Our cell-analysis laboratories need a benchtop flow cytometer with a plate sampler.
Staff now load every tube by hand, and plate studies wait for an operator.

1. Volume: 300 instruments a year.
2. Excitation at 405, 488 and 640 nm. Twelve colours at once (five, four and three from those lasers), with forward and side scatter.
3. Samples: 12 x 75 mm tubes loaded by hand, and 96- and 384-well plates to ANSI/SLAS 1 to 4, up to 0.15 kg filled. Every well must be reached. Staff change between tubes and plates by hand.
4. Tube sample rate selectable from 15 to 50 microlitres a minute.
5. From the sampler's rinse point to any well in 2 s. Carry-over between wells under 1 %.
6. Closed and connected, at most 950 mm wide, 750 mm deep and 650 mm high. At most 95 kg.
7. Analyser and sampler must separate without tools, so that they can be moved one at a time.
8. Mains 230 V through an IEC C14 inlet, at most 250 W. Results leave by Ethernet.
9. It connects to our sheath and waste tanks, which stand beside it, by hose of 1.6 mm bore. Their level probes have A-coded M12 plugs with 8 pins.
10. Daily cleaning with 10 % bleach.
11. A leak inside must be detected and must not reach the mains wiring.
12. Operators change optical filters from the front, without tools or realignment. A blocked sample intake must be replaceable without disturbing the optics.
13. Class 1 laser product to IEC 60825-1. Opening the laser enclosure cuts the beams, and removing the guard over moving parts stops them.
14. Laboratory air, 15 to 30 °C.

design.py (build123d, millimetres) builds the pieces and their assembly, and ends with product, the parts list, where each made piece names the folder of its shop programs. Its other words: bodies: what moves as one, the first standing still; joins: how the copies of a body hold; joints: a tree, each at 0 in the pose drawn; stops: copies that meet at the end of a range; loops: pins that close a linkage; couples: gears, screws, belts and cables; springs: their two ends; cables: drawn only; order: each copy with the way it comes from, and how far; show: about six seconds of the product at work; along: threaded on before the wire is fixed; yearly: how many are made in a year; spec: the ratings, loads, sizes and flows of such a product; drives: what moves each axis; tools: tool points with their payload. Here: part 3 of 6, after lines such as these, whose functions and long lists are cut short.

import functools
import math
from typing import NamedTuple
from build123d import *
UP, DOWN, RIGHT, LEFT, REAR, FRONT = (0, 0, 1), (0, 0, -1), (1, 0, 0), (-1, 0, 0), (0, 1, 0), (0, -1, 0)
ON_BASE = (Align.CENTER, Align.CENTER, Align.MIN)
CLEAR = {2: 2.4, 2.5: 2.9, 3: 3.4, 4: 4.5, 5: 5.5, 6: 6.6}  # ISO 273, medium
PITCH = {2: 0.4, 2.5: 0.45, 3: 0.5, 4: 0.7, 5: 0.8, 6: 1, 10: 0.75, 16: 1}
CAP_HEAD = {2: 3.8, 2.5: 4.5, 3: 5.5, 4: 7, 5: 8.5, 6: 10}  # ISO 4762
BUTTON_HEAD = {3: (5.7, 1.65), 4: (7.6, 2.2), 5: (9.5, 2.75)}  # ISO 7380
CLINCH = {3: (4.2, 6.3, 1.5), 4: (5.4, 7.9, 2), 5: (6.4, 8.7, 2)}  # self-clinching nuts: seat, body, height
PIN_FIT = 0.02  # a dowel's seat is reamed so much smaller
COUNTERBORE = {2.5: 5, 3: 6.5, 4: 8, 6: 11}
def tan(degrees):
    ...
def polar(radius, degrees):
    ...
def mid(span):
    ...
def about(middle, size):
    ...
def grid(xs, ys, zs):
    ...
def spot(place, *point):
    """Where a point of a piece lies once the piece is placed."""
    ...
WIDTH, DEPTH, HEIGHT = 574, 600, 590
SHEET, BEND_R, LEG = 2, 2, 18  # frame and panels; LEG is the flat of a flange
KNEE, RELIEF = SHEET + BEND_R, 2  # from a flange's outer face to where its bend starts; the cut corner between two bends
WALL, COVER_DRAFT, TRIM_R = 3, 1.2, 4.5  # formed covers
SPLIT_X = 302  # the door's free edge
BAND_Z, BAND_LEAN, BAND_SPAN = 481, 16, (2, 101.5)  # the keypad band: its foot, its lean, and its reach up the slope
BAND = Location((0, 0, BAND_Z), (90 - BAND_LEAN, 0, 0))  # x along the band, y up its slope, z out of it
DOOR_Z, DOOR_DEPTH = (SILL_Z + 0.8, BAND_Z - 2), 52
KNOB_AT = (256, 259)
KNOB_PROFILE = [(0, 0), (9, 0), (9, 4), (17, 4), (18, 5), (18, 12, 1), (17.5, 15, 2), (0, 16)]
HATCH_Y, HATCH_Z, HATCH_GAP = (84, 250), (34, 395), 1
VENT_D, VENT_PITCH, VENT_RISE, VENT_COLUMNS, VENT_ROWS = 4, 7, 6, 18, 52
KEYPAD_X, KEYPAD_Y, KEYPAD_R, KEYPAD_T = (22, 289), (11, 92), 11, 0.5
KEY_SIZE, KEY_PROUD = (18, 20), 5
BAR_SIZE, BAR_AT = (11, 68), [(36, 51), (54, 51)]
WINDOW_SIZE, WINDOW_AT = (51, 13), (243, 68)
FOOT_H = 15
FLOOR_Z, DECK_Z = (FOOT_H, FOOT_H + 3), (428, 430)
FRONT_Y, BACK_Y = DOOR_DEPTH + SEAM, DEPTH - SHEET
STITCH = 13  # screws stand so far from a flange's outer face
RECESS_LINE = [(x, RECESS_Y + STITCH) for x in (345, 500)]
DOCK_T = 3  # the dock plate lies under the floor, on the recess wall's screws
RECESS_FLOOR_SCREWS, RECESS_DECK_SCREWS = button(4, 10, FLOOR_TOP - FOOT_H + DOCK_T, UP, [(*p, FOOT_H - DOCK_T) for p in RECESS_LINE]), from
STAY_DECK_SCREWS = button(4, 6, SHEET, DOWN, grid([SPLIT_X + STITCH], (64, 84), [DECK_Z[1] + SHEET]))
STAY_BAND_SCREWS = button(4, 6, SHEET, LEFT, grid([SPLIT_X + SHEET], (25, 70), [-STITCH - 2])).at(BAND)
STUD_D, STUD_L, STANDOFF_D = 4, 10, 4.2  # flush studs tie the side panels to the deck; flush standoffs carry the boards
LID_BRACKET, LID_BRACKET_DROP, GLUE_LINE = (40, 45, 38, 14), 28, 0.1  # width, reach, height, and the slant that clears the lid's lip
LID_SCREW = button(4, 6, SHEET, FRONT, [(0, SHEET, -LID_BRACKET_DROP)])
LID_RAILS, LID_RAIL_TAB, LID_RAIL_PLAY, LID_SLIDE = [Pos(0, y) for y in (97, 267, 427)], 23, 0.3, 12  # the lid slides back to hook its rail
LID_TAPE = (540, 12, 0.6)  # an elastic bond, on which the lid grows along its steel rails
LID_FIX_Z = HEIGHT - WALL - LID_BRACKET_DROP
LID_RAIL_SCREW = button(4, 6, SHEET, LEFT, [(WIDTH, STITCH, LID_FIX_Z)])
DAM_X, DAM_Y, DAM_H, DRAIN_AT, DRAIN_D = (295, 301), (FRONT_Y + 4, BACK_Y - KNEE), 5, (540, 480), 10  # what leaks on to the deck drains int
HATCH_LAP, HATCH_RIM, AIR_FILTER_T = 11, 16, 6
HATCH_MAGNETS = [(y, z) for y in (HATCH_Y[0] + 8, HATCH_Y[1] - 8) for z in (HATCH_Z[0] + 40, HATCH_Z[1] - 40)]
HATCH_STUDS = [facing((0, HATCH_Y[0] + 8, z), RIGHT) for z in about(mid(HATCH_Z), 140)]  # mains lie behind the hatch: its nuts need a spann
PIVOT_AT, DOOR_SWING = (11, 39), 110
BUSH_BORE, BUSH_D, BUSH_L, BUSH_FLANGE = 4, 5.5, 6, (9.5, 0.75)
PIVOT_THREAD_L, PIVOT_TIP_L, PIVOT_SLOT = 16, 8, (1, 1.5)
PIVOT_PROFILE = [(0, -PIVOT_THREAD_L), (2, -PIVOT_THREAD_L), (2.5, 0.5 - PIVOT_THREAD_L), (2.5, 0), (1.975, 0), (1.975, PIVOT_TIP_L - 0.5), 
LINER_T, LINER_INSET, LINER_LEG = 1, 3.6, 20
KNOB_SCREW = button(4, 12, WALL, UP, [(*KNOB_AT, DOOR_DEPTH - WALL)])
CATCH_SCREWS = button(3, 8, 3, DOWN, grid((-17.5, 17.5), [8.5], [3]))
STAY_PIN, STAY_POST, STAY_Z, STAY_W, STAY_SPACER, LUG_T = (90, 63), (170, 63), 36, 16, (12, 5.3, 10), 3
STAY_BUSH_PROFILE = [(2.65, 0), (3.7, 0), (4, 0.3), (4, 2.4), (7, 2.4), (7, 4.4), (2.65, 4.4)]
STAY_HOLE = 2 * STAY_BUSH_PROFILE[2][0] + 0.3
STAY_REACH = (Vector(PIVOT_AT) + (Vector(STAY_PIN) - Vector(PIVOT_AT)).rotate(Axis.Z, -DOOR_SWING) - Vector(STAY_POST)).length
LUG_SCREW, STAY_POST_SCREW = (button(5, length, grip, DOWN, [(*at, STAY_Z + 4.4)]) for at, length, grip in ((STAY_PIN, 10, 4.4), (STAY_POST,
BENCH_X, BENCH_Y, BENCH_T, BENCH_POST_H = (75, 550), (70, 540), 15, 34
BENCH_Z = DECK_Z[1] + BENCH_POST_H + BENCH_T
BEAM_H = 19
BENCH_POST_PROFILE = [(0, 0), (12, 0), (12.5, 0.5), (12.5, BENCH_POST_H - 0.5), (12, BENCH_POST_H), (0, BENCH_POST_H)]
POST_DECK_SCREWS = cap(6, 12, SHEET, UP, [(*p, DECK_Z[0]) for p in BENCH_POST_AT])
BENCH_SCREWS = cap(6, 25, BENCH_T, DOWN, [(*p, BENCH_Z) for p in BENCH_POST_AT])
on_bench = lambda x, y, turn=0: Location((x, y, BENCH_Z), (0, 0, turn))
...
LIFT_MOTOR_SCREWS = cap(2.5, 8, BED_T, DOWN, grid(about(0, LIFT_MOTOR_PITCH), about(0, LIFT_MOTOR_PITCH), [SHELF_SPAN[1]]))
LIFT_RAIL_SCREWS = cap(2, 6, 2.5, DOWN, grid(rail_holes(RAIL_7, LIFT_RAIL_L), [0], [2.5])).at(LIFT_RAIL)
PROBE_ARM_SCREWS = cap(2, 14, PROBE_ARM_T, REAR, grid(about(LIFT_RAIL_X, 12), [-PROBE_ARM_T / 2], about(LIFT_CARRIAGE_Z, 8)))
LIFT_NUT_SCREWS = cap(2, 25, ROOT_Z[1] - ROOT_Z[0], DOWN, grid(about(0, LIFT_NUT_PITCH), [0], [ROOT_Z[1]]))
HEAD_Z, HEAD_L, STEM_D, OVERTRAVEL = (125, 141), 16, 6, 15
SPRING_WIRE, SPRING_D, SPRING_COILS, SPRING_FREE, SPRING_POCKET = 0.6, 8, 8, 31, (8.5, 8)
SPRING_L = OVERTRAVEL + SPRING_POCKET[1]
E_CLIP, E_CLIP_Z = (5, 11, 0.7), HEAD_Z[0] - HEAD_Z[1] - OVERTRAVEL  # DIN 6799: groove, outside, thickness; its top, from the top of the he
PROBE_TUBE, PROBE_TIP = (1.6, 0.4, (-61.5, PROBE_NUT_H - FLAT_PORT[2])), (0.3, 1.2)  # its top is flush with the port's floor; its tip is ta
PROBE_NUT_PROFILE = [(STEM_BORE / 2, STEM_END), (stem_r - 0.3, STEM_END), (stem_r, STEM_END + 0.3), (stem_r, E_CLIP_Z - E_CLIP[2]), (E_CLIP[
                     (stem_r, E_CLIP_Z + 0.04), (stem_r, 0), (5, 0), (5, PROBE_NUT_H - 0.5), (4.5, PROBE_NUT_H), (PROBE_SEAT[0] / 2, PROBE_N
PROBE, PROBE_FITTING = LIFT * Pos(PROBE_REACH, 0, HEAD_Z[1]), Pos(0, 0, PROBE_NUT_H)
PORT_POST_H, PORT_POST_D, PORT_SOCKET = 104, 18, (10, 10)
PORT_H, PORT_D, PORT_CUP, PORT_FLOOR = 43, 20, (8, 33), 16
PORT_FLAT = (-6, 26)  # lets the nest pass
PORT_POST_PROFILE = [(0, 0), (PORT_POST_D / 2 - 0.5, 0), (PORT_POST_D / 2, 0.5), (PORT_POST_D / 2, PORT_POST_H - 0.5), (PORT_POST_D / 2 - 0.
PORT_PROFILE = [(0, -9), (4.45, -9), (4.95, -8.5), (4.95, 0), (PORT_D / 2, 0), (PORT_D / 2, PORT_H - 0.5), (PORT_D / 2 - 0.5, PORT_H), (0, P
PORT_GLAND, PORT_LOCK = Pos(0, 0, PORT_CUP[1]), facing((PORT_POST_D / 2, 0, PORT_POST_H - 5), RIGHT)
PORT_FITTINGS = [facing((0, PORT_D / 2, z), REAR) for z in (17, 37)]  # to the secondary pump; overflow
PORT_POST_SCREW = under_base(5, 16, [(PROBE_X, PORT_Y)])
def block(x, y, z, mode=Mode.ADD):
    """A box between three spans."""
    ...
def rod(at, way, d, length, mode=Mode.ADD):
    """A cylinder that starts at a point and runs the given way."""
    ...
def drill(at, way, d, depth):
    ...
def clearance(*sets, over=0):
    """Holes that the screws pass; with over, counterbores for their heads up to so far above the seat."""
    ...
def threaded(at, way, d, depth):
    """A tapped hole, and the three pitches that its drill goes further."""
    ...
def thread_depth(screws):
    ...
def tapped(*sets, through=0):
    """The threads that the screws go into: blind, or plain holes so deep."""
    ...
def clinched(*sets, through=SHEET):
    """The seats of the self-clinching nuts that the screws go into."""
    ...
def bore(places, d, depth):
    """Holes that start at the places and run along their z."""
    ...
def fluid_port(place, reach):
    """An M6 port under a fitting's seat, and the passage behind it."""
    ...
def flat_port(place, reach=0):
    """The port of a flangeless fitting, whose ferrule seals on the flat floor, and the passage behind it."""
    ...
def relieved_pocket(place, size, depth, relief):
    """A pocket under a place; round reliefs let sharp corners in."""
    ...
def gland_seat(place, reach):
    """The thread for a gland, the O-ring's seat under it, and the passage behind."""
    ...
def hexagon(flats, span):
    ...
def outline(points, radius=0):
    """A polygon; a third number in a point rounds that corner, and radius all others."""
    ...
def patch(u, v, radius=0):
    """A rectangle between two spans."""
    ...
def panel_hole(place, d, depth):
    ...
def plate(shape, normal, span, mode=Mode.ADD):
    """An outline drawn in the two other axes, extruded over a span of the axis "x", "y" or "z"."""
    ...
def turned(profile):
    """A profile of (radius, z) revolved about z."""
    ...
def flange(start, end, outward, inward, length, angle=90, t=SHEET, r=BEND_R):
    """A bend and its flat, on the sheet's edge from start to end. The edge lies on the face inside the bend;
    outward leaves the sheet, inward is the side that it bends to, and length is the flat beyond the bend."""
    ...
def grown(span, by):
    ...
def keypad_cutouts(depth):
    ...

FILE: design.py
def make_band_stay():
    """Ties the free end of the keypad band to the deck."""
    x, low = SPLIT_X + SHEET, DECK_Z[1] + KNEE
    rim = [(FRONT_Y, low), (FRONT_Y + 40, low), (FRONT_Y + 40, low + 14, 3), (BENCH_Y[0] - 3, low + 24, 3), (BENCH_Y[0] - 3, 505, 3), (46, 553, 3), (28, 553, 3), (11, 492, 3), (FRONT_Y, BAND_Z, 3)]
    with BuildPart() as stay:
        plate(outline(rim), "x", (SPLIT_X, x))
        flange((x, *rim[0]), (x, *rim[1]), DOWN, RIGHT, LEG)
        clearance(STAY_DECK_SCREWS, STAY_BAND_SCREWS)
    return stay.part


def make_lid_bracket():
    """Bonded under the lid and screwed to a panel."""
    width, reach, height, slant = LID_BRACKET
    inner, top = slant + SHEET * tan(22.5), -GLUE_LINE
    with BuildPart() as bracket:
        plate(outline([(0, -height), (0, top - slant, KNEE), (-slant, top, KNEE), (-reach, top), (-reach, top - SHEET),
                       (-inner, top - SHEET, BEND_R), (-SHEET, top - inner, BEND_R), (-SHEET, -height)]), "x", about(0, width))
        clinched(LID_SCREW)
    return bracket.part


def make_lid_rail():
    """Carries the lid from side panel to side panel, bonded under it with foam tape."""
    left, right, low, top = SHEET + LID_RAIL_PLAY + KNEE, WIDTH - SHEET - KNEE, HEIGHT - WALL - LID_BRACKET[2], HEIGHT - WALL - LID_TAPE[2] - KNEE
    rim = [(right, low), (right, low + LID_RAIL_TAB), (right - 8, top), (left + 8, top), (left, low + LID_RAIL_TAB), (left, low)]
    with BuildPart() as rail:
        plate(outline(rim), "y", (0, SHEET))
        for k, way in ((0, RIGHT), (2, UP), (4, LEFT)):
            flange((rim[k][0], SHEET, rim[k][1]), (rim[k + 1][0], SHEET, rim[k + 1][1]), way, REAR, LEG)
        plate(patch((STITCH - CLEAR[4] / 2 - 0.5, 2 * LEG), about(LID_FIX_Z, CLEAR[4]), 2), "x", (0, left), Mode.SUBTRACT)
        clinched(LID_RAIL_SCREW)
    return rail.part


def vent_places():
    return [(mid(HATCH_Y) + (k - (VENT_COLUMNS - 1) / 2 + (row % 2 - 0.5) / 2) * VENT_PITCH, mid(HATCH_Z) + (row - (VENT_ROWS - 1) / 2) * VENT_RISE)
            for row in range(VENT_ROWS) for k in range(VENT_COLUMNS)]


def make_hatch():
    vents = [Wire.make_circle(VENT_D / 2, Plane(origin=(*p, 0))) for p in vent_places()]
    vents += [Wire.make_circle(STUD_D / 2, Plane(origin=(*tuple(stud.position)[1:], 0))) for stud in HATCH_STUDS]
    with BuildPart() as hatch:
        extrude(Plane.YZ * Face(patch(HATCH_Y, HATCH_Z, 3).outer_wire(), vents), SHEET, dir=RIGHT, clean=False)
    return hatch.part


def make_hatch_frame():
    """Spot-welded behind the left panel."""
    with BuildPart() as frame:
        plate(patch(grown(HATCH_Y, HATCH_LAP), grown(HATCH_Z, HATCH_LAP), 4), "x", (SHEET, 2 * SHEET))
        plate(patch(grown(HATCH_Y, -HATCH_RIM), grown(HATCH_Z, -HATCH_RIM), 4), "x", (SHEET, 2 * SHEET), Mode.SUBTRACT)
        for y, z in HATCH_MAGNETS:
            drill((SHEET, y, z), RIGHT, MAGNET[0] + 0.1, SHEET)
        bore(HATCH_STUDS, CLEAR[5], 2 * SHEET)
    return frame.part


def make_air_filter():
    with BuildPart() as pad:
        plate(patch(grown(HATCH_Y, -HATCH_RIM - 1), grown(HATCH_Z, -HATCH_RIM - 1), 4), "x", (SHEET, SHEET + AIR_FILTER_T))
    return pad.part


def make_keypad_plate():
    with BuildPart() as overlay:
        extrude(Plane(BAND) * patch(KEYPAD_X, KEYPAD_Y, KEYPAD_R), KEYPAD_T)
        keypad_cutouts(SHEET)
    return overlay.part


def make_door_liner():
    """A steel pan bonded into the door: it carries the pivot bushes and answers the magnetic catch.."""
    (left, right), (low, high) = grown((0, SPLIT_X), -LINER_INSET - 2 * LINER_T), grown(DOOR_Z, -LINER_INSET - 2 * LINER_T)
    rim = [(left + 1, low), (right - 1, low), (right, low + 4), (right, high - 4), (right - 1, high), (left + 1, high), (left, high - 4), (left, low + 4)]
    with BuildPart() as liner:
        plate(outline(rim), "z", (0, LINER_T))
        for k, way in ((0, FRONT), (2, RIGHT), (4, REAR), (6, LEFT)):
            flange((*rim[k], LINER_T), (*rim[k + 1], LINER_T), way, UP, LINER_LEG, t=LINER_T, r=LINER_T)
        drill((*KNOB_AT, 0), UP, 12, LINER_T)  # to reach the knob's screw
        drill((PIVOT_AT[0], DOOR_Z[0], DOOR_DEPTH - PIVOT_AT[1]), REAR, BUSH_D, DOOR_Z[1])
    return liner.part


def make_stay_lug():
    """Welded to the door's liner along its bottom bend."""
    x, y = STAY_PIN
    with BuildPart() as lug:
        plate(outline([(x - 25, DOOR_DEPTH), (x + 25, DOOR_DEPTH), (x + 25, DOOR_DEPTH + 4), (x + 6, y + 9, 6), (x - 6, y + 9, 6), (x - 25, DOOR_DEPTH + 4)]), "z", (STAY_Z - LUG_T, STAY_Z))
        clinched(LUG_SCREW, through=LUG_T)
    return lug.part


def make_door_stay():
    nearest = STAY_POST[0] - STAY_PIN[0] - 4
    with BuildPart() as stay:
        with BuildSketch():
            SlotCenterPoint((STAY_REACH / 2, 0), (STAY_REACH, 0), STAY_W)
            SlotCenterPoint((mid((nearest, STAY_REACH - 0.3)), 0), (nearest, 0), STAY_HOLE, mode=Mode.SUBTRACT)
            Circle(STAY_HOLE / 2, mode=Mode.SUBTRACT)
        extrude(amount=SHEET)
    return stay.part


def make_stand():
    """The channel inside the black base."""
    (front, back), inside, low = grown(STAND_Y, -KNEE), STAND_TOP - SHEET, FOOT_H + KNEE
    with BuildPart() as stand:
        block(STAND_X, (front, back), (inside, STAND_TOP))
        for y, out, inward in ((front, FRONT, REAR), (back, REAR, FRONT)):
            flange(*[(x, y, inside) for x in STAND_X], out, DOWN, STAND_TOP - KNEE - low)
            flange(*[(x, y + out[1] * BEND_R, low) for x in STAND_X], DOWN, inward, STAND_RETURN - KNEE)
        clinched(STAND_FOOT_SCREWS, TRAY_SCREWS, DOCKING_SCREW.at(SAMPLER))
        bore([Pos(*at, FOOT_H) for at in DOCK_AT], DOCK_CONE[0] + DOCK_PLAY, SHEET)
    return stand.part


def make_dock_plate():
    """Two tongues reach under the stand."""
    (a, b), (c, d) = (about(x, DOCK_TONGUE) for x, _ in DOCK_AT)
    left, tip, (front, back) = RECESS_LINE[0][0] - 10, DOCK_AT[0][1] - DOCK_TONGUE / 2, about(RECESS_LINE[0][1], 24)
    with BuildPart() as dock:
        plate(outline([(left, back), (left, front), (a, front), (a, tip), (b, tip), (b, front), (c, front), (c, tip), (d, tip), (d, back)], 4), "z", (FOOT_H - DOCK_T, FOOT_H))
        clearance(RECESS_FLOOR_SCREWS, DOCK_SCREWS)
    return dock.part


def make_dock_cone():
    with BuildPart() as cone:
        turned(DOCK_CONE_PROFILE)
        drill((0, 0, 0), UP, DOCK_SCREWS.d, DOCK_CONE[1])
    return cone.part


def make_shroud():
    (left, right), (front, back), inside = grown(BENCH_X, -2 * SHROUD_T), grown(BENCH_Y, -2 * SHROUD_T), BENCH_Z + SHROUD_H
    rim = [(left + 1, front), (right - 1, front), (right, front + 1), (right, back - 1), (right - 1, back), (left + 1, back), (left, back - 1), (left, front + 1)]
    with BuildPart() as shroud:
        plate(outline(rim), "z", (inside, inside + SHROUD_T))
        for k, way in ((0, FRONT), (2, RIGHT), (4, REAR), (6, LEFT)):
            flange((*rim[k], inside), (*rim[k + 1], inside), way, DOWN, SHROUD_H - SHROUD_T - 0.5, t=SHROUD_T, r=SHROUD_T)
        plate(patch(about(FIBRE_Y, 16), (BENCH_Z - 5, BENCH_Z + BEAM_H + 9), 3), "x", (BENCH_X[0], left), Mode.SUBTRACT)
        clearance(SHROUD_SCREWS, ACTUATOR_BOLTS)
    return shroud.part


def make_fluidics_plate():
    with BuildPart() as sheet:
        plate(patch(about(0, FLUIDICS_SIZE[0]), about(0, FLUIDICS_SIZE[1]), 6), "z", (-SHEET, 0))
        clearance(FLUIDICS_SCREWS)
        clinched(PUMP_SCREWS.at(*FOOTED), MANIFOLD_SCREWS.at(MANIFOLD))
    return sheet.part


def make_splash_cover():
    """Its front is bent down past the board's edge."""
    front, back = COVER_Y[0] + 2 * COVER_T, COVER_Y[1]
    with BuildPart() as cover:
        plate(outline([(COVER_X[0], front), (COVER_X[1], front), (COVER_X[1], back, 3), (COVER_X[0], back, 3)]), "z", (STAGE_Z, STAGE_Z + COVER_T))
        flange(*[(x, front, STAGE_Z) for x in COVER_X], FRONT, DOWN, STAGE_Z - COVER_T - BASE_Z[1] - 1, t=COVER_T, r=COVER_T)
        clearance(SPLASH_SCREWS)
    return cover.part


def circuit_board(board):
    with BuildPart() as laminate:
        plate(patch(about(0, board.size[0]), about(0, board.size[1])), "z", (0, BOARD_T))
        clearance(board.screws)
    return laminate.part


def make_keypad_board():
    return circuit_board(KEY_BOARD)


def make_acquisition_card():
    return circuit_board(CARD)


def make_main_board():
    with BuildPart() as laminate:
        add(circuit_board(MAIN_BOARD))
        for peg in JACK_PEGS:
            drill(Vector(MAIN_BOARD.sockets["network"]) + Vector(peg), UP, JACK_PEG, BOARD_T)
    return laminate.part


def make_motion_board():
    return circuit_board(MOTION_BOARD)


# ================================================================ optics and injection port
def turned_piece(profile):
    with BuildPart() as piece:
        turned(profile)
    return piece.part


def make_knob():
    with BuildPart() as knob:
        turned(KNOB_PROFILE)
        threaded((0, 0, 0), UP, KNOB_SCREW.d, thread_depth(KNOB_SCREW))
    return knob.part


def make_pivot_pin():
    with BuildPart() as pin:
        turned(PIVOT_PROFILE)
        block((-3, 3), about(0, PIVOT_SLOT[0]), (-PIVOT_THREAD_L, PIVOT_SLOT[1] - PIVOT_THREAD_L), Mode.SUBTRACT)
    return pin.part


def make_stay_bush():
    return turned_piece(STAY_BUSH_PROFILE)

def make_optical_bench():
    with BuildPart() as bench:
        plate(patch(BENCH_X, BENCH_Y, 3), "z", (BENCH_Z - BENCH_T, BENCH_Z))
        panel_hole(CELL, CELL_SHANK_D + 0.1, BENCH_T)
        for way in (LASER_WAY, WASTE_WAY, SCATTER_WAY):
            panel_hole(on_bench(*way), BENCH_WAY_D, BENCH_T)
        clearance(BENCH_SCREWS)
        tapped(*BENCH_TAPS)
        for at in SHROUD_POST_AT:
            threaded((*at, BENCH_Z), DOWN, 4, SHROUD_POST_THREAD)
        drill((*tuple(BEAM_BAR.position)[:2], BENCH_Z), DOWN, BEAM_BAR_D - PIN_FIT, BEAM_BAR_SEAT)
        drill(spot(CELL, *CELL_DOWEL, 0), DOWN, DOWEL[0] - PIN_FIT, DOWEL[1] / 2 + 0.5)
    return bench.part


def make_bench_post():
    with BuildPart() as post:
        turned(BENCH_POST_PROFILE)
        threaded((0, 0, 0), UP, 6, thread_depth(POST_DECK_SCREWS))
        threaded((0, 0, BENCH_POST_H), DOWN, 6, thread_depth(BENCH_SCREWS))
    return post.part


def make_barrel_mount():
    (width, depth, height), (foot, ear) = MOUNT_SIZE, MOUNT_EAR
    half = [(foot / 2, 0), (foot / 2, ear), (width / 2, ear, 1.6), (width / 2, height, 4)]
    with BuildPart() as mount:
        plate(outline(half + [(-x, *rest) for x, *rest in reversed(half)]), "y", about(0, depth))
        drill((0, -depth / 2, BEAM_H), REAR, BARREL_D, depth)
        drill((0, 0, height), DOWN, 4, height - BEAM_H)
        clearance(MOUNT_SCREWS)
    return mount.part


def make_lens_barrel():
    return turned_piece(BARREL_PROFILE)


def cuvette_pocket(place):
    side, depth, relief = CUVETTE_POCKET
    relieved_pocket(place, (side, side), depth, relief)


def make_flow_cell_body():
    """Sheath enters the upper chamber; drips are drawn up the sleeve and the ferrule; air passes down to the sample tube."""
    with BuildPart() as body:
        turned(CELL_PROFILE)
        for d, end in CELL_BORES:
            drill((0, 0, CELL_END), UP, d, end - CELL_END)
        flat_port(VACUUM_PORT, CELL_SHANK_D / 2)
        for name, place in CELL_FITTINGS.items():
            fluid_port(place, CELL_SHANK_D / 2 - (AIR_PASSAGE_R if name == "air" else 0))
        drill((AIR_PASSAGE_R, 0, CELL_END), UP, AIR_PASSAGE_D, CELL_PORTS["air"][1] - CELL_END + 1.5)
        cuvette_pocket(Pos(0, 0, CELL_FLANGE_H))
        drill((*CELL_DOWEL, 0), UP, DOWEL[0] + PIN_FIT, CELL_FLANGE_H)
        clearance(CELL_SCREWS)
        tapped(CELL_CAP_SCREWS.at(CELL_CAP), through=CELL_FLANGE_H)
    return body.part


def make_ferrule():
    with BuildPart() as ferrule:
        turned(FERRULE_PROFILE)
        drill((0, 0, VACUUM_Z), LEFT, FERRULE_CROSS_D, FERRULE_D)
        block((-4, 4), about(0, FERRULE_SLOT[0]), (FERRULE_Z[0], FERRULE_Z[0] + FERRULE_SLOT[1]), Mode.SUBTRACT)
    return ferrule.part


def make_flow_cell_cap():
    length, width, height = CELL_CAP_SIZE
    with BuildPart() as top:
        plate(patch(about(0, length), about(0, width), 4), "z", (0, height))
        cuvette_pocket(Rot(0, 0, -CELL_CAP_TURN) * Rot(180, 0, 0))
        drill((0, 0, CUVETTE_POCKET[1]), UP, *O_RING_SEAT)
        drill((0, 0, 0), UP, PASSAGE_D, height / 2 + 1)
        fluid_port(CELL_CAP_FITTING, width / 2)
        clearance(CELL_CAP_SCREWS)
    return top.part


def make_retainer():
    d, width, floor = RETAINER_GROOVE
    with BuildPart() as retainer:
        turned(RETAINER_PROFILE)
        with BuildSketch(Plane.XY.offset(floor)):
            Circle(d / 2)
            Circle(d / 2 - width, mode=Mode.SUBTRACT)
        extrude(amount=RETAINER_FLOOR - floor, mode=Mode.SUBTRACT)
        drill((RETAINER_AIR[1], 0, CELL_END), DOWN, RETAINER_AIR[0], 25)
    return retainer.part


def tube(d, wall, span):
    with BuildPart() as piece:
        rod((0, 0, span[0]), UP, d, span[1] - span[0])
        drill((0, 0, span[0]), UP, d - 2 * wall, span[1] - span[0])
    return piece.part


def make_injection_tube():
    return tube(*INJECTION_TUBE)


def sleeve(low):
    (d, wall, (_, high)), (taper, length) = SLEEVE_TUBE, SLEEVE_TIP
    return turned_piece([(d / 2 - wall, low), (d / 2, low), (d / 2, high - length), (d / 2 - taper, high), (d / 2 - wall, high)])


def make_outer_sleeve():
    return sleeve(SLEEVE_TUBE[2][0])


def make_tube_protector():
    return sleeve(PROTECTOR_END)


def make_arm_post():
    with BuildPart() as post:
        block(about(0, ARM_POST_W), about(0, ARM_POST_W), (ARM_POST_Z, DECK_Z[0] - ARM_Z))
        threaded((0, 0, ARM_POST_Z), UP, *ARM_PIVOT_THREAD)
        bore([Pos(*at, ARM_POST_Z) for at in ARM_STOP_AT], ARM_STOP_D - PIN_FIT, ARM_STOP_SEAT)
        tapped(ARM_POST_SCREWS, REED_SCREWS.at(ARM_SENSOR))
    return post.part


def make_tube_arm():
    width, thickness, length = ARM_SIZE
    with BuildPart() as arm:
        with BuildSketch():
            with Locations((0, (width - length) / 2)):
                SlotOverall(length, width, rotation=90)
        extrude(amount=thickness)
        drill((0, 0, 0), UP, ARM_SHOULDER[0] + 0.1, thickness)
        drill((0, -ARM_REACH, 0), UP, 4, thickness)
        drill((0, ARM_MAGNET_Y, thickness), DOWN, MAGNET[0] + 0.1, MAGNET[1])
    return arm.part


def make_tube_rest():
    return turned_piece(TUBE_REST_PROFILE)


# ================================================================ detector clusters and valve manifold
def cluster_outline(channels):
    return patch(about(0, CLUSTER_W), about(0, cluster_height(channels)), 6)


def holder_slots(channels):
    return [Pos(*tuple(seat.position)[:2]) * Rot(0, 0, math.degrees(math.atan2(seat.x_axis.direction.Y, seat.x_axis.direction.X))) for pair in holders(channels) for seat in pair]


def cluster_block(channels):
    """Light zigzags down between two rows of long-pass mirrors; what passes each goes through a filter to its tube."""
    with BuildPart() as housing:
        plate(cluster_outline(channels), "z", (0, CLUSTER_T))
        with BuildSketch(Plane.XY.offset(CLUSTER_T)):
            for k in range(channels):
                ends = [on_beam(channels, k, x) for x in (-DICHROIC_X if k else -PMT_X, PMT_X)]
                SlotCenterPoint([mid(pair) for pair in zip(*ends)], ends[1], LIGHT_WAY)
        extrude(amount=LIGHT_Z - LIGHT_WAY / 2 - CLUSTER_T, mode=Mode.SUBTRACT)
        with BuildSketch(Plane.XY.offset(CLUSTER_T)):
            with Locations(*holder_slots(channels)), Locations((0, PAD_ROOM / 2)):
                RectangleRounded(HOLDER_W + 0.3, HOLDER_T + PAD_ROOM, 2.3)
        extrude(amount=-SLOT_DEEP, mode=Mode.SUBTRACT)
        for k, seat in enumerate(tube_seats(channels)):
            d = PMT_D if k else COLLIMATOR_D
            panel_hole(seat, d + TUBE_PLAY, CLUSTER_T)
            panel_hole(seat, d + COLLAR + 0.2, COLLAR)
        clearance(cluster_screws(channels))
        tapped(cover_screws(channels))
    return housing.part


def cluster_cover(channels):
    with BuildPart() as cover:
        with BuildSketch(Plane.XY.offset(CLUSTER_T)):
            add(cluster_outline(channels))
            with Locations(*holder_slots(channels)), Locations((0, PAD_T / 2)):
                RectangleRounded(HOLDER_W + 0.6, HOLDER_T + PAD_T + 0.4, 1, mode=Mode.SUBTRACT)
        extrude(amount=CLUSTER_COVER_T)
        bore([Pos(*point) for point, _ in cluster_screws(channels).seats], COUNTERBORE[4] + 1, CLUSTER_COVER_T)
        clearance(cover_screws(channels))
    return cover.part


def make_long_cluster_block():
    return cluster_block(CLUSTER_CHANNELS[0])


def make_short_cluster_block():
    return cluster_block(CLUSTER_CHANNELS[2])


def make_long_cluster_cover():
    return cluster_cover(CLUSTER_CHANNELS[0])


def make_short_cluster_cover():
    return cluster_cover(CLUSTER_CHANNELS[2])


def make_filter_holder():
    """It slides out through the cover by its grip."""
    low, high, (lap, depth, thickness) = CLUSTER_T - SLOT_DEEP - LIGHT_Z, CLUSTER_T + CLUSTER_COVER_T - LIGHT_Z + 0.1, HOLDER_FLANGE
    with BuildPart() as holder:
        plate(patch(about(0, HOLDER_W), about(0, HOLDER_T), HOLDER_T / 2 - 0.1), "y", (low, high + 1))
        extrude(patch(about(0, lap), (high, high + thickness)), depth / 2, both=True, taper=HOLDER_DRAFT)
        plate(patch(about(0, HOLDER_GRIP[0]), (high - 2, high + HOLDER_GRIP[1]), 2), "z", about(0, HOLDER_GRIP[2]))
        drill((0, 0, -FILTER_T / 2), UP, FILTER_SEAT, HOLDER_T)
        drill((0, 0, -HOLDER_T), UP, FILTER_APERTURE, HOLDER_T)
    return holder.part


def make_holder_pad():
    with BuildPart() as pad:
        plate(patch(about(0, PAD_SIDE), about(0, PAD_SIDE), 2), "z", (0, PAD_T))
        drill((0, 0, 0), UP, FILTER_APERTURE, PAD_T)
    return pad.part


def make_valve_manifold():
    length, width, height = MANIFOLD_SIZE
    with BuildPart() as manifold:
        plate(patch(about(0, length), about(0, width), 3), "z", (0, height))
        for place in MANIFOLD_FITTINGS:
            fluid_port(place, width / 2 - VALVE_PORT)
        for at in grid(VALVE_X, (-VALVE_PORT, VALVE_PORT), [height]):
            drill(at, DOWN, PASSAGE_D, height - MANIFOLD_PORT_Z + 1)
        clearance(MANIFOLD_SCREWS)
        tapped(VALVE_SCREWS.at(*VALVES))
    return manifold.part


# ================================================================ sampler
def make_tray():
    nose = (TRAY_Y[1] - TRAY_Y[0]) / 2
    with BuildPart() as tray:
        with BuildSketch(Plane.XY.offset(TRAY_Z)):
            add(outline([(TRAY_X[0] + nose, TRAY_Y[0]), (TRAY_X[1], TRAY_Y[0], BASE_CORNER_R), (TRAY_X[1], TRAY_Y[1], BASE_CORNER_R), (TRAY_X[0] + nose, TRAY_Y[1])]))
            with Locations((TRAY_X[0] + nose, mid(TRAY_Y))):
                Circle(nose)
        extrude(amount=TRAY_T)
        fillet(tray.faces().sort_by(Axis.Z)[-1].edges(), BASE_EDGE_R)
        bore([SAMPLER * Pos(*at, BASE_Z[0] - SAMPLER_FOOT_H) for at in SAMPLER_FOOT_AT], SAMPLER_FOOT_D, TRAY_T)  # the sampler's feet stand in these
        bore([DOCKING_SEAT], DOCKING_SPACER[0] + 0.3, TRAY_T)
        clearance(TRAY_SCREWS, over=TRAY_T)
        clearance(DOCKING_SCREW.at(SAMPLER))
    return tray.part


def make_base_plate():
    with BuildPart() as base:
        plate(outline(BASE_OUTLINE, 5), "z", BASE_Z)
        clearance(HOUSING_POST_SCREWS, STAGE_POST_SCREWS, PORT_POST_SCREW, DOCKING_SCREW, SYRINGE_PUMP_SCREWS.at(*SYRINGE_PUMPS))
        tapped(SAMPLER_FOOT_SCREWS, PUMP_SCREWS.at(WASTE_PUMP), through=BED_T)
        bore([post * Pos(0, 0, -BED_T) for post in MOTION_STANDOFFS + HARNESS_POSTS], 3, BED_T)
    return base.part


def make_housing_post():
    with BuildPart() as post:
        turned(HOUSING_POST_PROFILE)
        threaded((0, 0, 0), UP, 4, thread_depth(HOUSING_SCREWS))
        threaded((0, 0, HOUSING_POST_L), DOWN, 4, thread_depth(HOUSING_SCREWS))
    return post.part


def bed_holes(stage, frame=Location()):
    """What one level axis needs in the plate that it stands on."""
    clearance(stage.bed_screws.seen_from(frame))
    tapped(stage.rail_screws.seen_from(frame), SENSOR_SCREWS.at(stage.sensor).seen_from(frame), through=BED_T)


def make_stage_deck():
    with BuildPart() as deck:
        plate(outline(STAGE_OUTLINE, 3), "z", (STAGE_Z - BED_T, STAGE_Z))
        clearance(STAGE_SCREWS)
        tapped(SPLASH_SCREWS, through=BED_T)
        bed_holes(PLATE_X_STAGE)
        bed_holes(PROBE_Y_STAGE)
    return deck.part


def make_saddle():
    """Rides on plate X and is the bed of plate Y; a tongue beside the motor carries the leads' clip."""
    (front, back), (right, left), (tip, root) = SADDLE_X, SADDLE_Y, SADDLE_TONGUE
    with BuildPart() as saddle:
        plate(outline([(front, right), (back, right), (back, left), (tip, left), (tip, root), (front, root, 6.5)], 3), "z", (-BED_T, 0))
        clearance(LOAD_SCREWS.at(PLATE_X_STAGE.slider).seen_from(PLATE_Y_STAGE.frame), over=BED_T)
        bed_holes(PLATE_Y_STAGE, PLATE_Y_STAGE.frame)
    return saddle.part


def make_motor_bracket():
    with BuildPart() as bracket:
        plate(outline([(-BRACKET_W / 2, 0), (BRACKET_W / 2, 0), (BRACKET_W / 2, BRACKET_H, 3), (-BRACKET_W / 2, BRACKET_H, 3)]), "x", (0, BRACKET_T))
        bore([ON_SCREW], MOTOR_PILOT + 0.1, BRACKET_T)
        clearance(MOTOR_SCREWS, over=BRACKET_T)
        tapped(BRACKET_SCREWS)
    return bracket.part


def make_end_block():
    with BuildPart() as end:
        plate(outline([(-END_BLOCK_W / 2, 0), (END_BLOCK_W / 2, 0), (END_BLOCK_W / 2, BRACKET_H, 3), (-END_BLOCK_W / 2, BRACKET_H, 3)]), "x", (0, BRACKET_T))
        bore([ON_SCREW], BEARING_SEAT, BEARING[2])  # 624 bearing
        bore([ON_SCREW], 10, BRACKET_T)
        tapped(BRACKET_SCREWS)
    return end.part


def make_slider():
    with BuildPart() as slider:
        plate(patch(about(0, SLIDER_L), SLIDER_Y, 2), "z", SLIDER_Z)
        bore([Pos(-SLIDER_L / 2) * ON_SCREW], NUT_D + 0.1, SLIDER_L)
        clearance(NUT_SCREWS, SLIDER_SCREWS, over=SLIDER_L)
        tapped(COLUMN_SCREWS)
        bore([FLAG], FLAG_D - PIN_FIT, FLAG_L)
        bore(LOAD_DOWELS, DOWEL[0] - PIN_FIT, DOWEL[1])
    return slider.part


def make_plate_nest():
    """The pocket takes every ANSI/SLAS 1 footprint and leads it in; two gaps in its rim let fingers grip the plate."""
    length, width, height = NEST_SIZE
    with BuildPart() as nest:
        plate(patch(about(0, length), about(0, width), 2), "z", (0, height))
        relieved_pocket(Pos(0, 0, height), NEST_POCKET, height - NEST_FLOOR, NEST_RELIEF)
        with BuildSketch(Plane.XY.offset(height)):
            RectangleRounded(*[side + 2 * NEST_LEAD_IN for side in NEST_POCKET], NEST_LEAD_IN + 0.5)
        extrude(amount=-NEST_LEAD_IN, taper=45, mode=Mode.SUBTRACT)
        block(about(0, NEST_FINGER), about(0, width), (NEST_FLOOR, height), Mode.SUBTRACT)
        plate(patch(*NEST_WINDOW, 8), "z", (0, height), Mode.SUBTRACT)
        clearance(LOAD_SCREWS.at(PLATE_Y_STAGE.slider).seen_from(NEST), over=height)
    return nest.part


def make_probe_column():
    with BuildPart() as column:
        block(COLUMN_X, (COLUMN_FOOT_Y, COLUMN_Y[1]), (0, BED_T))
        plate(outline([(COLUMN_X[0], 0), (COLUMN_X[1], 0), (COLUMN_X[1], COLUMN_H, 2), (COLUMN_X[0], COLUMN_H, 2)]), "y", COLUMN_Y)
        block(COLUMN_X, (COLUMN_Y[0], COLUMN_Y[0] + MOTOR_RELIEF), (BED_T, SHELF_SPAN[0] + MOTOR_RELIEF), Mode.SUBTRACT)
        clearance(COLUMN_SCREWS.at(PROBE_Y_STAGE.slider).seen_from(LIFT), SHELF_SCREWS)
        tapped(LIFT_RAIL_SCREWS, REED_SCREWS.at(LIFT_SENSOR), through=BED_T)
        bore([LIFT_STOP], 3 - PIN_FIT, BED_T)
        bore([LIFT.inverse() * PROBE_Y_STAGE.slider * dowel for dowel in LOAD_DOWELS], DOWEL[0] + PIN_FIT, DOWEL[1] / 2 + BED_T)
    return column.part


def make_motor_shelf():
    with BuildPart() as shelf:
        plate(outline([(-SHELF_W / 2, -15, 4), (SHELF_W / 2, -15, 4), (SHELF_W / 2, COLUMN_Y[0]), (-SHELF_W / 2, COLUMN_Y[0])]), "z", SHELF_SPAN)
        drill((0, 0, SHELF_SPAN[0]), UP, MOTOR_PILOT + 0.1, BED_T)
        clearance(LIFT_MOTOR_SCREWS)
        tapped(SHELF_SCREWS)
    return shelf.part


def make_probe_arm():
    """Cranked, so that its root stays under the cowl's shoulder."""
    back, (neck, tip), (low, high) = COLUMN_X[1], about(PROBE_REACH, HEAD_L), HEAD_Z
    with BuildPart() as arm:
        plate(outline([(ROOT_X, ROOT_Z[0]), (back, ROOT_Z[0]), (back, BOOM_Z[0], 6), (neck - 12, BOOM_Z[0], 10), (neck, low, 2), (tip, low, 1), (tip, high, 1), (neck, high, 2), (neck - 12, BOOM_Z[1], 10),
                       (RISER_X, BOOM_Z[1], 6), (RISER_X, ROOT_Z[1], 3.5), (ROOT_X, ROOT_Z[1])]), "y", about(0, PROBE_ARM_T))
        drill((0, 0, ROOT_Z[0]), UP, LIFT_NUT_D + 0.1, ROOT_Z[1] - ROOT_Z[0])
        drill((PROBE_REACH, 0, low), UP, STEM_D, high - low)
        drill((PROBE_REACH, 0, low), UP, *SPRING_POCKET)
        bore([LIFT_MAGNET], MAGNET[0] + 0.1, MAGNET[1])
        clearance(PROBE_ARM_SCREWS, LIFT_NUT_SCREWS)
    return arm.part


def make_probe():
    (d, wall, (low, high)), (taper, length) = PROBE_TUBE, PROBE_TIP
    return turned_piece([(d / 2 - wall, low), (d / 2 - taper, low), (d / 2, low + length), (d / 2, high), (d / 2 - wall, high)])


def make_probe_nut():
    """The probe's holder; the sample line's ferrule seals against the probe's top."""
    with BuildPart() as holder:
        turned(PROBE_NUT_PROFILE)
        flat_port(PROBE_FITTING)
    return holder.part


def make_probe_spring():
    return tube(SPRING_D, SPRING_WIRE, (0, SPRING_L))


def make_port_post():
    with BuildPart() as post:
        turned(PORT_POST_PROFILE)
        threaded((0, 0, 0), UP, PORT_POST_SCREW.d, thread_depth(PORT_POST_SCREW))
        drill((0, 0, PORT_POST_H), DOWN, *PORT_SOCKET)
        panel_hole(PORT_LOCK, 4, PORT_POST_D / 2)
    return post.part


def make_wash_port():
    """The probe injects at the foot of the narrow bore, through an O-ring; wash fluid overflows from the cup above it."""
    with BuildPart() as port:
        turned(PORT_PROFILE)
        drill((0, 0, PORT_CUP[1]), UP, PORT_CUP[0], PORT_H)
        gland_seat(PORT_GLAND, PORT_CUP[1] - PORT_FLOOR)
        flat_port(PORT_FITTINGS[0], PORT_D / 2)
        fluid_port(PORT_FITTINGS[1], PORT_D / 2)
        block(about(0, PORT_D), (-PORT_D, PORT_FLAT[0]), (PORT_FLAT[1], PORT_H), Mode.SUBTRACT)
    return port.part


def make_gland():
    """Its cone leads the probe in."""
    with BuildPart() as gland:
        turned(GLAND_PROFILE)
        block((-4, 4), about(0, GLAND_SLOT[0]), (-GLAND_SLOT[1], 0), Mode.SUBTRACT)
    return gland.part


def make_sample_coupler():
    """For plates, the tube protector takes the place of the outer sleeve; the finger nut's ferrule then grips the injection tube under it."""
    with BuildPart() as coupler:
        turned(COUPLER_PROFILE)
        for place in (COUPLER_NUT, COUPLER_FITTING):
            flat_port(place, COUPLER_L / 2)
    return coupler.part

# ================================================================ bought: fasteners and small standard parts
def make_screw(head, d, length):
    with BuildPart() as screw:
        tip = 0.65 * PITCH[d]
        if head == "Cap":
            radius, height = CAP_HEAD[d] / 2, d
            crown = [(radius, 0.9 * d), (radius - 0.1 * d, d)]
        else:
            radius, height = BUTTON_HEAD[d][0] / 2, BUTTON_HEAD[d][1]
            crown = [(radius, 0.15 * height), (0.85 * radius, 0.55 * height), (0.5 * radius, height)]
        turned([(0, -length), (d / 2 - tip, -length), (d / 2, tip - length), (d / 2, 0), (radius, 0), *crown, (0, height)])
        plate(outline([polar(0.36 * d if head == "Button" else 0.45 * d, 60 * k) for k in range(6)]), "z", (0.45 * height, height), Mode.SUBTRACT)
    return screw.part


def make_nut(d, flats, height):
    with BuildPart() as nut:
        hexagon(flats, (0, height))
        drill((0, 0, 0), UP, d, height)
    return nut.part


def make_clinch_nut(d):
    seat, body, height = CLINCH[d]
    return turned_piece([(d / 2, -0.9), (seat / 2, -0.9), (seat / 2, 0), (body / 2, 0), (body / 2, height), (d / 2, height)])


def make_ring(outside, inside, height):
    return tube(outside, (outside - inside) / 2, (0, height))


def make_pin(d, length):
    return turned_piece([(0, 0), (0.4 * d, 0), (d / 2, 0.1 * d), (d / 2, length - 0.1 * d), (0.4 * d, length), (0, length)])


def make_magnet():
    d, height = MAGNET
    return turned_piece([(0, 0), (d / 2 - 0.2, 0), (d / 2, 0.2), (d / 2, height - 0.2), (d / 2 - 0.2, height), (0, height)])


def make_set_screw():
    return turned_piece([(0, -6), (1.5, -6), (2, -5.5), (2, 0), (1, 0), (1, -2), (0, -2)])


def make_stud():
    return turned_piece([(0, 0), (STUD_D / 2, 0), (STUD_D / 2, STUD_L - 0.5), (STUD_D / 2 - 0.5, STUD_L), (0, STUD_L)])


def make_standoff(d, length, stud=0):
    """A hexagon standoff: tapped at both ends, or with a stud below."""
    with BuildPart() as standoff:
        hexagon(CAP_HEAD[d], (0, length))
        drill((0, 0, length), DOWN, d, standoff_depth(length))
        rod((0, 0, 0), DOWN, d, stud) if stud else drill((0, 0, 0), UP, d, standoff_depth(length))
    return standoff.part


def standoff_depth(length):
    return min(length - 2, 10)


def make_shoulder_screw():
    """ISO 7379."""
    d, length = ARM_SHOULDER
    return turned_piece([(0, -9.5), (2, -9.5), (2.5, -9), (2.5, -2), (1.95, -2), (1.95, 0), (d / 2, 0), (d / 2, length), (5, length), (5, length + 4.5), (1.6, length + 4.5), (1.6, length + 2), (0, length + 2)])


def make_o_ring(inside, cord):
    with BuildPart() as ring:
        Torus((inside + cord) / 2, cord / 2)
    return ring.part


def make_rubber_foot(d, tip, hole, sink):
    return turned_piece([(hole / 2, 0), (d / 2, 0), (tip / 2, -FOOT_H, 1.5), (sink / 2, -FOOT_H), (sink / 2, -4.2), (hole / 2, -4.2)])


def make_buffer(d, tip, height):
    return turned_piece([(0, 0), (d / 2, 0), (tip / 2, -height), (0, -height)])


def make_grommet(hole, bore_d, panel=SHEET):
    inside, groove, rim = bore_d / 2, hole / 2, hole - bore_d / 2
    return turned_piece([(inside, 2), (rim, 2, 0.8), (rim, 0), (groove, 0), (groove, -panel), (groove + 0.7, -panel), (groove - 0.5, -panel - 2), (inside, -panel - 2)])


def make_bush():
    (rim, t), end = BUSH_FLANGE, BUSH_FLANGE[1] - BUSH_L
    return turned_piece([(BUSH_BORE / 2, end), (BUSH_D / 2 - 0.3, end), (BUSH_D / 2, end + 0.5), (BUSH_D / 2, 0), (rim / 2, 0), (rim / 2, t), (BUSH_BORE / 2, t)])


def make_catch():
    with BuildPart() as catch:
        plate(patch((-23, 23), (0.8, 14), 3), "z", (0, 3))
        block((-12, 12), (0.8, 14), (0, 13))
        block((-10, 10), (0, 1), (2, 11))
        clearance(CATCH_SCREWS)
    return catch.part


def make_e_clip():
    groove, outside, thickness = E_CLIP
    with BuildPart() as clip:
        add(make_ring(outside, groove, thickness))
        plate(outline([(0, 0.4 * groove), (0.3 * groove, 0.4 * groove), (outside / 2, 0.27 * outside), (outside / 2, -0.27 * outside), (0.3 * groove, -0.4 * groove), (0, -0.4 * groove)]), "z", (0, thickness), Mode.SUBTRACT)
    return clip.part


def make_cable_clip():
    length, width, height = CLIP_SIZE
    with BuildPart() as clip:
        block(about(0, length), about(0, width), (0, 1.2))
        block(about(0, length / 2), about(0, width - 3), (0, height))
        for y in about(0, CLIP_PITCH):
            drill((-length / 2, y, CLIP_Z), RIGHT, 3.1, length)
    return clip.part


def make_tube_clip():
    """Its foam tape follows the bowl's wall."""
    width, height, depth = TUBE_CLIP_SIZE
    radius, lean = TUBE_CLIP_R - GLUE_LINE, height / 2 * tan(SAMPLER_DRAFT)
    with BuildPart() as clip:
        block((radius - 2, radius + 1), about(0, width), about(0, height))
        block((radius - depth, radius), about(0, width / 2), about(0, height / 2))
        Cone(radius - lean, radius + lean, height, mode=Mode.INTERSECT)
        drill((radius - depth + 1.6, 0, -height / 2), UP, 1.7, height)
    return clip.part


def make_lid_tape():
    length, width, thickness = LID_TAPE
    with BuildPart() as tape:
        block(about(WIDTH / 2, length), about(STITCH, width), (HEIGHT - WALL - thickness, HEIGHT - WALL))
    return tape.part


def make_bench_dam():
    """Its ends are cut down to pass under the shroud."""
    with BuildPart() as strip:
        block(BENCH_DAM_X, BENCH_Y, (BENCH_Z, BENCH_Z + 0.5))
        block(BENCH_DAM_X, grown(BENCH_Y, -SHROUD_T - 0.5), (BENCH_Z, BENCH_Z + DAM_H))
    return strip.part


def make_deck_dam():
    with BuildPart() as strip:
        block(DAM_X, DAM_Y, (DECK_Z[1], DECK_Z[1] + DAM_H))
    return strip.part


# ================================================================ bought: controls and electrics
def make_key():
    top = KEY_BOARD_BACK + KEYPAD_T + KEY_PROUD
    with BuildPart() as key:
        extrude(Plane.XY.offset(KEY_BOARD_BACK - 3) * patch(about(0, KEY_SIZE[0]), about(0, KEY_SIZE[1]), 3), top - KEY_BOARD_BACK + 3)
        fillet(key.faces().sort_by(Axis.Z)[-1].edges(), 2)
        block((-3, 3), (3, 5), (top - 0.4, top), Mode.SUBTRACT)  # the lamp's window
        block((-6, 6), (-6, 6), (0, KEY_BOARD_BACK))
    return key.part


def make_level_bar():
    with BuildPart() as bar:
        plate(patch(about(0, BAR_SIZE[0]), about(0, BAR_SIZE[1]), BAR_SIZE[0] / 2 - 0.6), "z", (0, KEY_BOARD_BACK + 2))
        fillet(bar.faces().sort_by(Axis.Z)[-1].edges(), 1)
    return bar.part


def make_display():
    with BuildPart() as display:
        block(about(0, WINDOW_SIZE[0] + 8), about(0, WINDOW_SIZE[1] + 7), (0, KEY_BOARD_BACK - SHEET - 0.5))
        plate(patch(about(0, WINDOW_SIZE[0]), about(0, WINDOW_SIZE[1]), 1), "z", (0, KEY_BOARD_BACK))
    return display.part


def make_power_supply():
    length, width, height = SUPPLY_SIZE
    with BuildPart() as supply:
        block(about(0, length), about(0, width), (0, height))
        block((length / 2 - 17, length / 2), about(0, width - 3), (TERMINAL_Z, height), Mode.SUBTRACT)
        for k in range(8):
            block((length / 2 - 17, length / 2 - 3), about(9.5 * (k - 3.5), 1.2), (TERMINAL_Z, TERMINAL_Z + 8))
        for k in range(10):
            block(about(11 * k - 58, 4), about(0, width - 24), (height - 1, height), Mode.SUBTRACT)
        tapped(SUPPLY_SCREWS, through=3.5)
    return supply.part


def make_fan():
    size, depth = FAN_SIZE
    with BuildPart() as fan:
        for z in ((0, 8), (depth - 4, depth)):
            plate(patch(about(0, size), about(0, size), 6), "z", z)
        rod((0, 0, 0), UP, size - 0.4, depth)
        drill((0, 0, 0), UP, size - 4.4, depth)
        rod((0, 0, 0), UP, 42, depth - 0.5)
        for turn in (0, 90):
            with Locations(Location((0, 0, 1.7), (0, 0, turn))):
                Box(size - 2, 4.4, 3.4)
        with Locations(*[Rot(0, 0, 360 / 7 * k) * Location((37, 0, 14), (35, 0, 0)) for k in range(7)]):
            Box(36, 28, 1.4)
        tapped(FAN_SCREWS, through=8)
    return fan.part


def make_mains_inlet():
    with BuildPart() as inlet:
        plate(outline([(-15.5, -25.75), (15.5, -25.75), (25, 0), (15.5, 25.75), (-15.5, 25.75), (-25, 0)], 2), "z", (0, 3))
        plate(patch(about(0, INLET_CUT[0] - 0.4), about(0, INLET_CUT[1] - 0.4), 2), "z", (-24, 0))
        block((-12, 12), about(-13.5, 16), (-14, 3), Mode.SUBTRACT)
        for x, y in ((-7, -15.5), (0, -11.5), (7, -15.5)):
            block(about(x, 2), about(y, 4), (-14, -1))
        block((-8, 8), about(14, 11), (3, 6))  # rocker
        block((-12, 12), about(0.3, 7), (3, 3.6))  # fuse drawer
        clearance(INLET_SCREWS)
    return inlet.part


def make_network_socket():
    with BuildPart() as socket:
        block(about(0, NETWORK_CUT[0] - 0.3), about(0, NETWORK_CUT[1] - 0.3), (-30, 0))
        block(about(0, NETWORK_CUT[0] + 3), about(0, NETWORK_CUT[1] + 3), (0, 1.5))
        for side in (-1, 1):
            block((-3, 3), (0, side * (NETWORK_CUT[1] / 2 + 0.35)), (-SHEET - 2, -SHEET - 0.05))
        block((-6, 6), (-4, 4), (-13, 1.5), Mode.SUBTRACT)
    return socket.part


def make_earth_tag():
    with BuildPart() as tag:
        rod((0, 0, 0), UP, 8.5, 0.8)
        block((0, 9), (-2, 2), (0, 0.8))
        rod((8, 0, 2.2), RIGHT, 4.4, 10)
        drill((0, 0, 0), UP, 4.3, 0.8)
    return tag.part


def make_link_socket():
    with BuildPart() as socket:
        hexagon(20, (0, 4))
        rod((0, 0, 0), DOWN, SOCKET_THREAD, -SOCKET_REACH[0])
        drill((0, 0, 4), DOWN, 12, 9)
    return socket.part


def make_link_plug():
    return turned_piece([(0, -4), (6, -4), (6, 4), (7.5, 4), (7.5, 16), (6.5, 16), (6.5, 32), (4, SOCKET_REACH[1]), (0, SOCKET_REACH[1])])


def make_harness_socket():
    """Two rows of six contacts at 4.2 pitch; the plug's latch takes the ramp on its front."""
    (length, width), (ears, t), (*plug, foot, _), top = HARNESS_SIZE, HARNESS_EARS, HARNESS_PLUG, HARNESS_SPAN[1]
    with BuildPart() as socket:
        block(about(0, length), about(0, width), HARNESS_SPAN)
        plate(patch(about(0, ears), about(0, width), 3), "z", (0, t))
        plate(outline([(-width / 2, top - 6), (-width / 2, top - 3), (-width / 2 - 0.7, top - 6)]), "x", about(0, 4))
        block(about(0, plug[0] + 0.2), about(0, plug[1] + 0.2), (foot, top), Mode.SUBTRACT)
        clearance(HARNESS_SCREWS)
    return socket.part


def make_harness_plug():
    (length, width, foot, top), wall, catch = HARNESS_PLUG, -HARNESS_SIZE[1] / 2, HARNESS_SPAN[1] - 6.05
    with BuildPart() as plug:
        block(about(0, length), about(0, width), (foot, top))
        plate(outline([(0, top - 4), (wall - 0.8, top - 4), (wall - 0.8, catch), (wall - 0.05, catch), (wall - 0.8, catch - 2), (wall - 1.8, catch - 2), (wall - 1.8, top - 2), (0, top - 2)]), "x", about(0, 4))
    return plug.part


def make_rocker_switch():
    with BuildPart() as switch:
        block((-10.5, 10.5), (-7.5, 7.5), (0, 2))
        plate(patch((-9.5, 9.5), (-6.35, 6.35), 1), "z", (-11, 0))
        plate(outline([(-8.3, 2), (8.3, 2), (8.3, 5.1), (0, 3.1), (-8.3, 3.1)]), "y", (-5, 5))
        for x in (-3.5, 3.5):
            block(about(x, 0.8), (-2.4, 2.4), (-17.1, -11))
    return switch.part


def make_reed_switch():
    length, width, height = REED
    with BuildPart() as switch:
        block(about(0, length), about(0, width), (0, 3))
        block((-5.5, 5.5), about(0, width), (0, height))
        clearance(REED_SCREWS)
    return switch.part


def make_home_sensor():
    with BuildPart() as sensor:
        plate(patch((-3.5, 3.5), (-12.4, 12.4), 2), "z", (0, 3))
        for side in (-1, 1):
            block((-3, 3), (2.5 * side, 6 * side), (0, 11))
        clearance(SENSOR_SCREWS)
    return sensor.part


def make_leak_sensor():
    length, width, height = LEAK_SENSOR_SIZE
    with BuildPart() as sensor:
        plate(patch(about(0, length), about(0, width), 2), "z", (0, height))
        block(about(0, length / 3), about(0, width), (0, 1), Mode.SUBTRACT)
    return sensor.part


# ================================================================ bought: optics
def make_laser():
    with BuildPart() as laser:
        block((-20, 20), (0, 70), (0, 10))
        plate(outline([(-13, 0), (13, 0), (13, 38, 2), (-13, 38, 2)]), "y", (0, 70))
        drill((0, 0, BEAM_H), REAR, 4, 3)
        clearance(LASER_SCREWS)
    return laser.part


def make_beam_shaper():
    return turned_piece([(0, -19), (5, -19), (5, -20), (barrel_r, -20), (barrel_r, 20), (5, 20), (5, 19), (0, 19)])


def make_mirror_mount():
    """The back plate is an L, so that the beams from behind pass it."""
    width, thickness, height, foot, foot_h = MIRROR_MOUNT
    back, (left, right) = (-2 * thickness - 4, -thickness - 2), about(0, width)
    with BuildPart() as mount:
        plate(patch((left, right), (1.5, height), 3), "y", (-thickness, 0))
        plate(outline([(left, 0), (right, 0), (right, height), (right - 10, height), (right - 10, 11), (left, 11)]), "y", back)
        block(about(0, 2 * foot_h), (-foot, back[0]), (0, foot_h))
        for x, z in (MIRROR_BALL, *MIRROR_ADJUSTERS):
            rod((x, -thickness, z), FRONT, 3, 3)
        for x, z in MIRROR_ADJUSTERS:
            rod((x, back[0], z), FRONT, 8, 12)
        drill((0, 0, BEAM_H), FRONT, MIRROR_D + 0.1, MIRROR_T)
        drill((0, 0, BEAM_H), FRONT, MIRROR_D - 4, thickness)
        clearance(MIRROR_SCREWS)
    return mount.part


def make_fibre_mount():
    """Two adjusters move the fibres on to the stream's image; the head slides for focus."""
    (width, depth, height), reach = MOUNT_SIZE, 10
    with BuildPart() as mount:
        add(make_barrel_mount())
        block(about(0, width), (-depth / 2 - reach, -depth / 2), (0, height))
        drill((0, 0, BEAM_H), FRONT, BARREL_D, depth / 2 + reach)
        for at, way in (((0, -depth / 2 - reach / 2, height), UP), ((width / 2, -depth / 2 - reach / 2, BEAM_H), RIGHT)):
            rod(at, way, 8, 12)
    return mount.part


def make_lens():
    with BuildPart() as lens:
        rod((0, 0, 0), UP, LENS_D, LENS_T)
        with Locations((0, 0, LENS_T - LENS_R)):
            Sphere(LENS_R, mode=Mode.INTERSECT)
    return lens.part


def make_disc(d, thickness):
    with BuildPart() as disc:
        rod((0, 0, 0), UP, d, thickness)
    return disc.part


def make_objective():
    tip = OBJECTIVE_REACH - CUVETTE_WINDOW[0] - GEL_T
    return turned_piece([(0, -14), (7, -14), (7, -15), (barrel_r, -15), (barrel_r, 26), (8.5, 28), (8.5, tip - 4), (4.5, tip), (0, tip)])


def make_fibre_head():
    with BuildPart() as head:
        turned([(0, -8), (barrel_r - 0.5, -8), (barrel_r, -7.5), (barrel_r, 7.5), (barrel_r - 0.5, 8), (0, 8)])
        for k in (-1, 0, 1):
            rod((0, k * FERRULE_PITCH, -8), DOWN, 3, 10)  # one over the other, as the three beams cross the stream
    return head.part


def make_scatter_diode():
    with BuildPart() as diode:
        block(about(0, MOUNT_EAR[0]), about(0, DIODE_T), (0, MOUNT_EAR[1]))
        block((-13, 13), about(0, DIODE_T), (0, 32))
        drill((0, -DIODE_T / 2, BEAM_H), REAR, FILTER_SEAT, 2 * FILTER_T)
        drill((0, -DIODE_T / 2, BEAM_H), REAR, FILTER_APERTURE, 3 * FILTER_T)
        clearance(MOUNT_SCREWS)
    return diode.part


def make_cuvette():
    (side, height), (wall, window) = CUVETTE, CUVETTE_WINDOW
    with BuildPart() as cuvette:
        block(about(0, side), about(0, side), (0, height))
        block(about(0, side), (wall, side / 2), about(BEAM_H - CUVETTE_Z, window), Mode.SUBTRACT)
        block(about(0, 0.43), about(0, 0.18), (0, height), Mode.SUBTRACT)
        Cone(2, 0.1, 6, align=ON_BASE, mode=Mode.SUBTRACT)
    return cuvette.part


def flanged_tube(d):
    """Its window looks along the key."""
    with BuildPart() as body:
        turned([(0, 0), ((d + COLLAR) / 2, 0), ((d + COLLAR) / 2, -COLLAR), (d / 2, -COLLAR), (d / 2, -PMT_L), (0, -PMT_L)])
        block((0, TUBE_KEY[1]), about(0, TUBE_KEY[0]), (-COLLAR, 0))
        drill((d / 2, 0, LIGHT_Z - CLUSTER_T), LEFT, LIGHT_WAY - 1, 2)
    return body.part


def make_photomultiplier():
    return flanged_tube(PMT_D)


def make_collimator():
    return flanged_tube(COLLIMATOR_D)


# ================================================================ bought: fluidics
def barb(at, way):
    rod(at, way, BARB_D, BARB_L)
    drill(Vector(at) - Vector(way) * 3, way, BARB_BORE, BARB_L + 3)


def fluid_unit(barbs, round_body=False, motor=None, way=UP, height=0):
    """A unit on a screwed foot, with its barbs on top, or pointing another way from a body so high."""
    height = height or barbs[0][2]
    with BuildPart() as unit:
        plate(patch((-24, 24), (-15, 15), 4), "z", (0, 3))
        rod((0, 0, 0), UP, 29, height) if round_body else plate(patch(about(0, UNIT_SIZE[0]), about(0, UNIT_SIZE[1]), 3), "z", (0, height))
        if motor:
            rod((0, 0, motor[2]), REAR, *motor[:2])
        for at in barbs:
            barb(at, way)
        clearance(PUMP_SCREWS)
    return unit.part


def make_pump():
    return fluid_unit(PUMP_BARBS, motor=PUMP_MOTOR)


def make_regulator():
    return fluid_unit(REGULATOR_BARBS)


def make_sample_regulator():
    return fluid_unit(SAMPLE_REGULATOR_BARBS, way=REAR, height=REGULATOR_BARBS[0][2])


def make_sheath_filter():
    with BuildPart() as capsule:
        add(fluid_unit(FILTER_BARBS, round_body=True))
        rod((0, 0, FILTER_BARBS[0][2] - 8), (1, 1, 0), 9, 24)  # the vent's valve
    return capsule.part


def make_waste_junction():
    return fluid_unit(CROSS_BARBS)


def make_air_tee():
    return fluid_unit(TEE_BARBS)
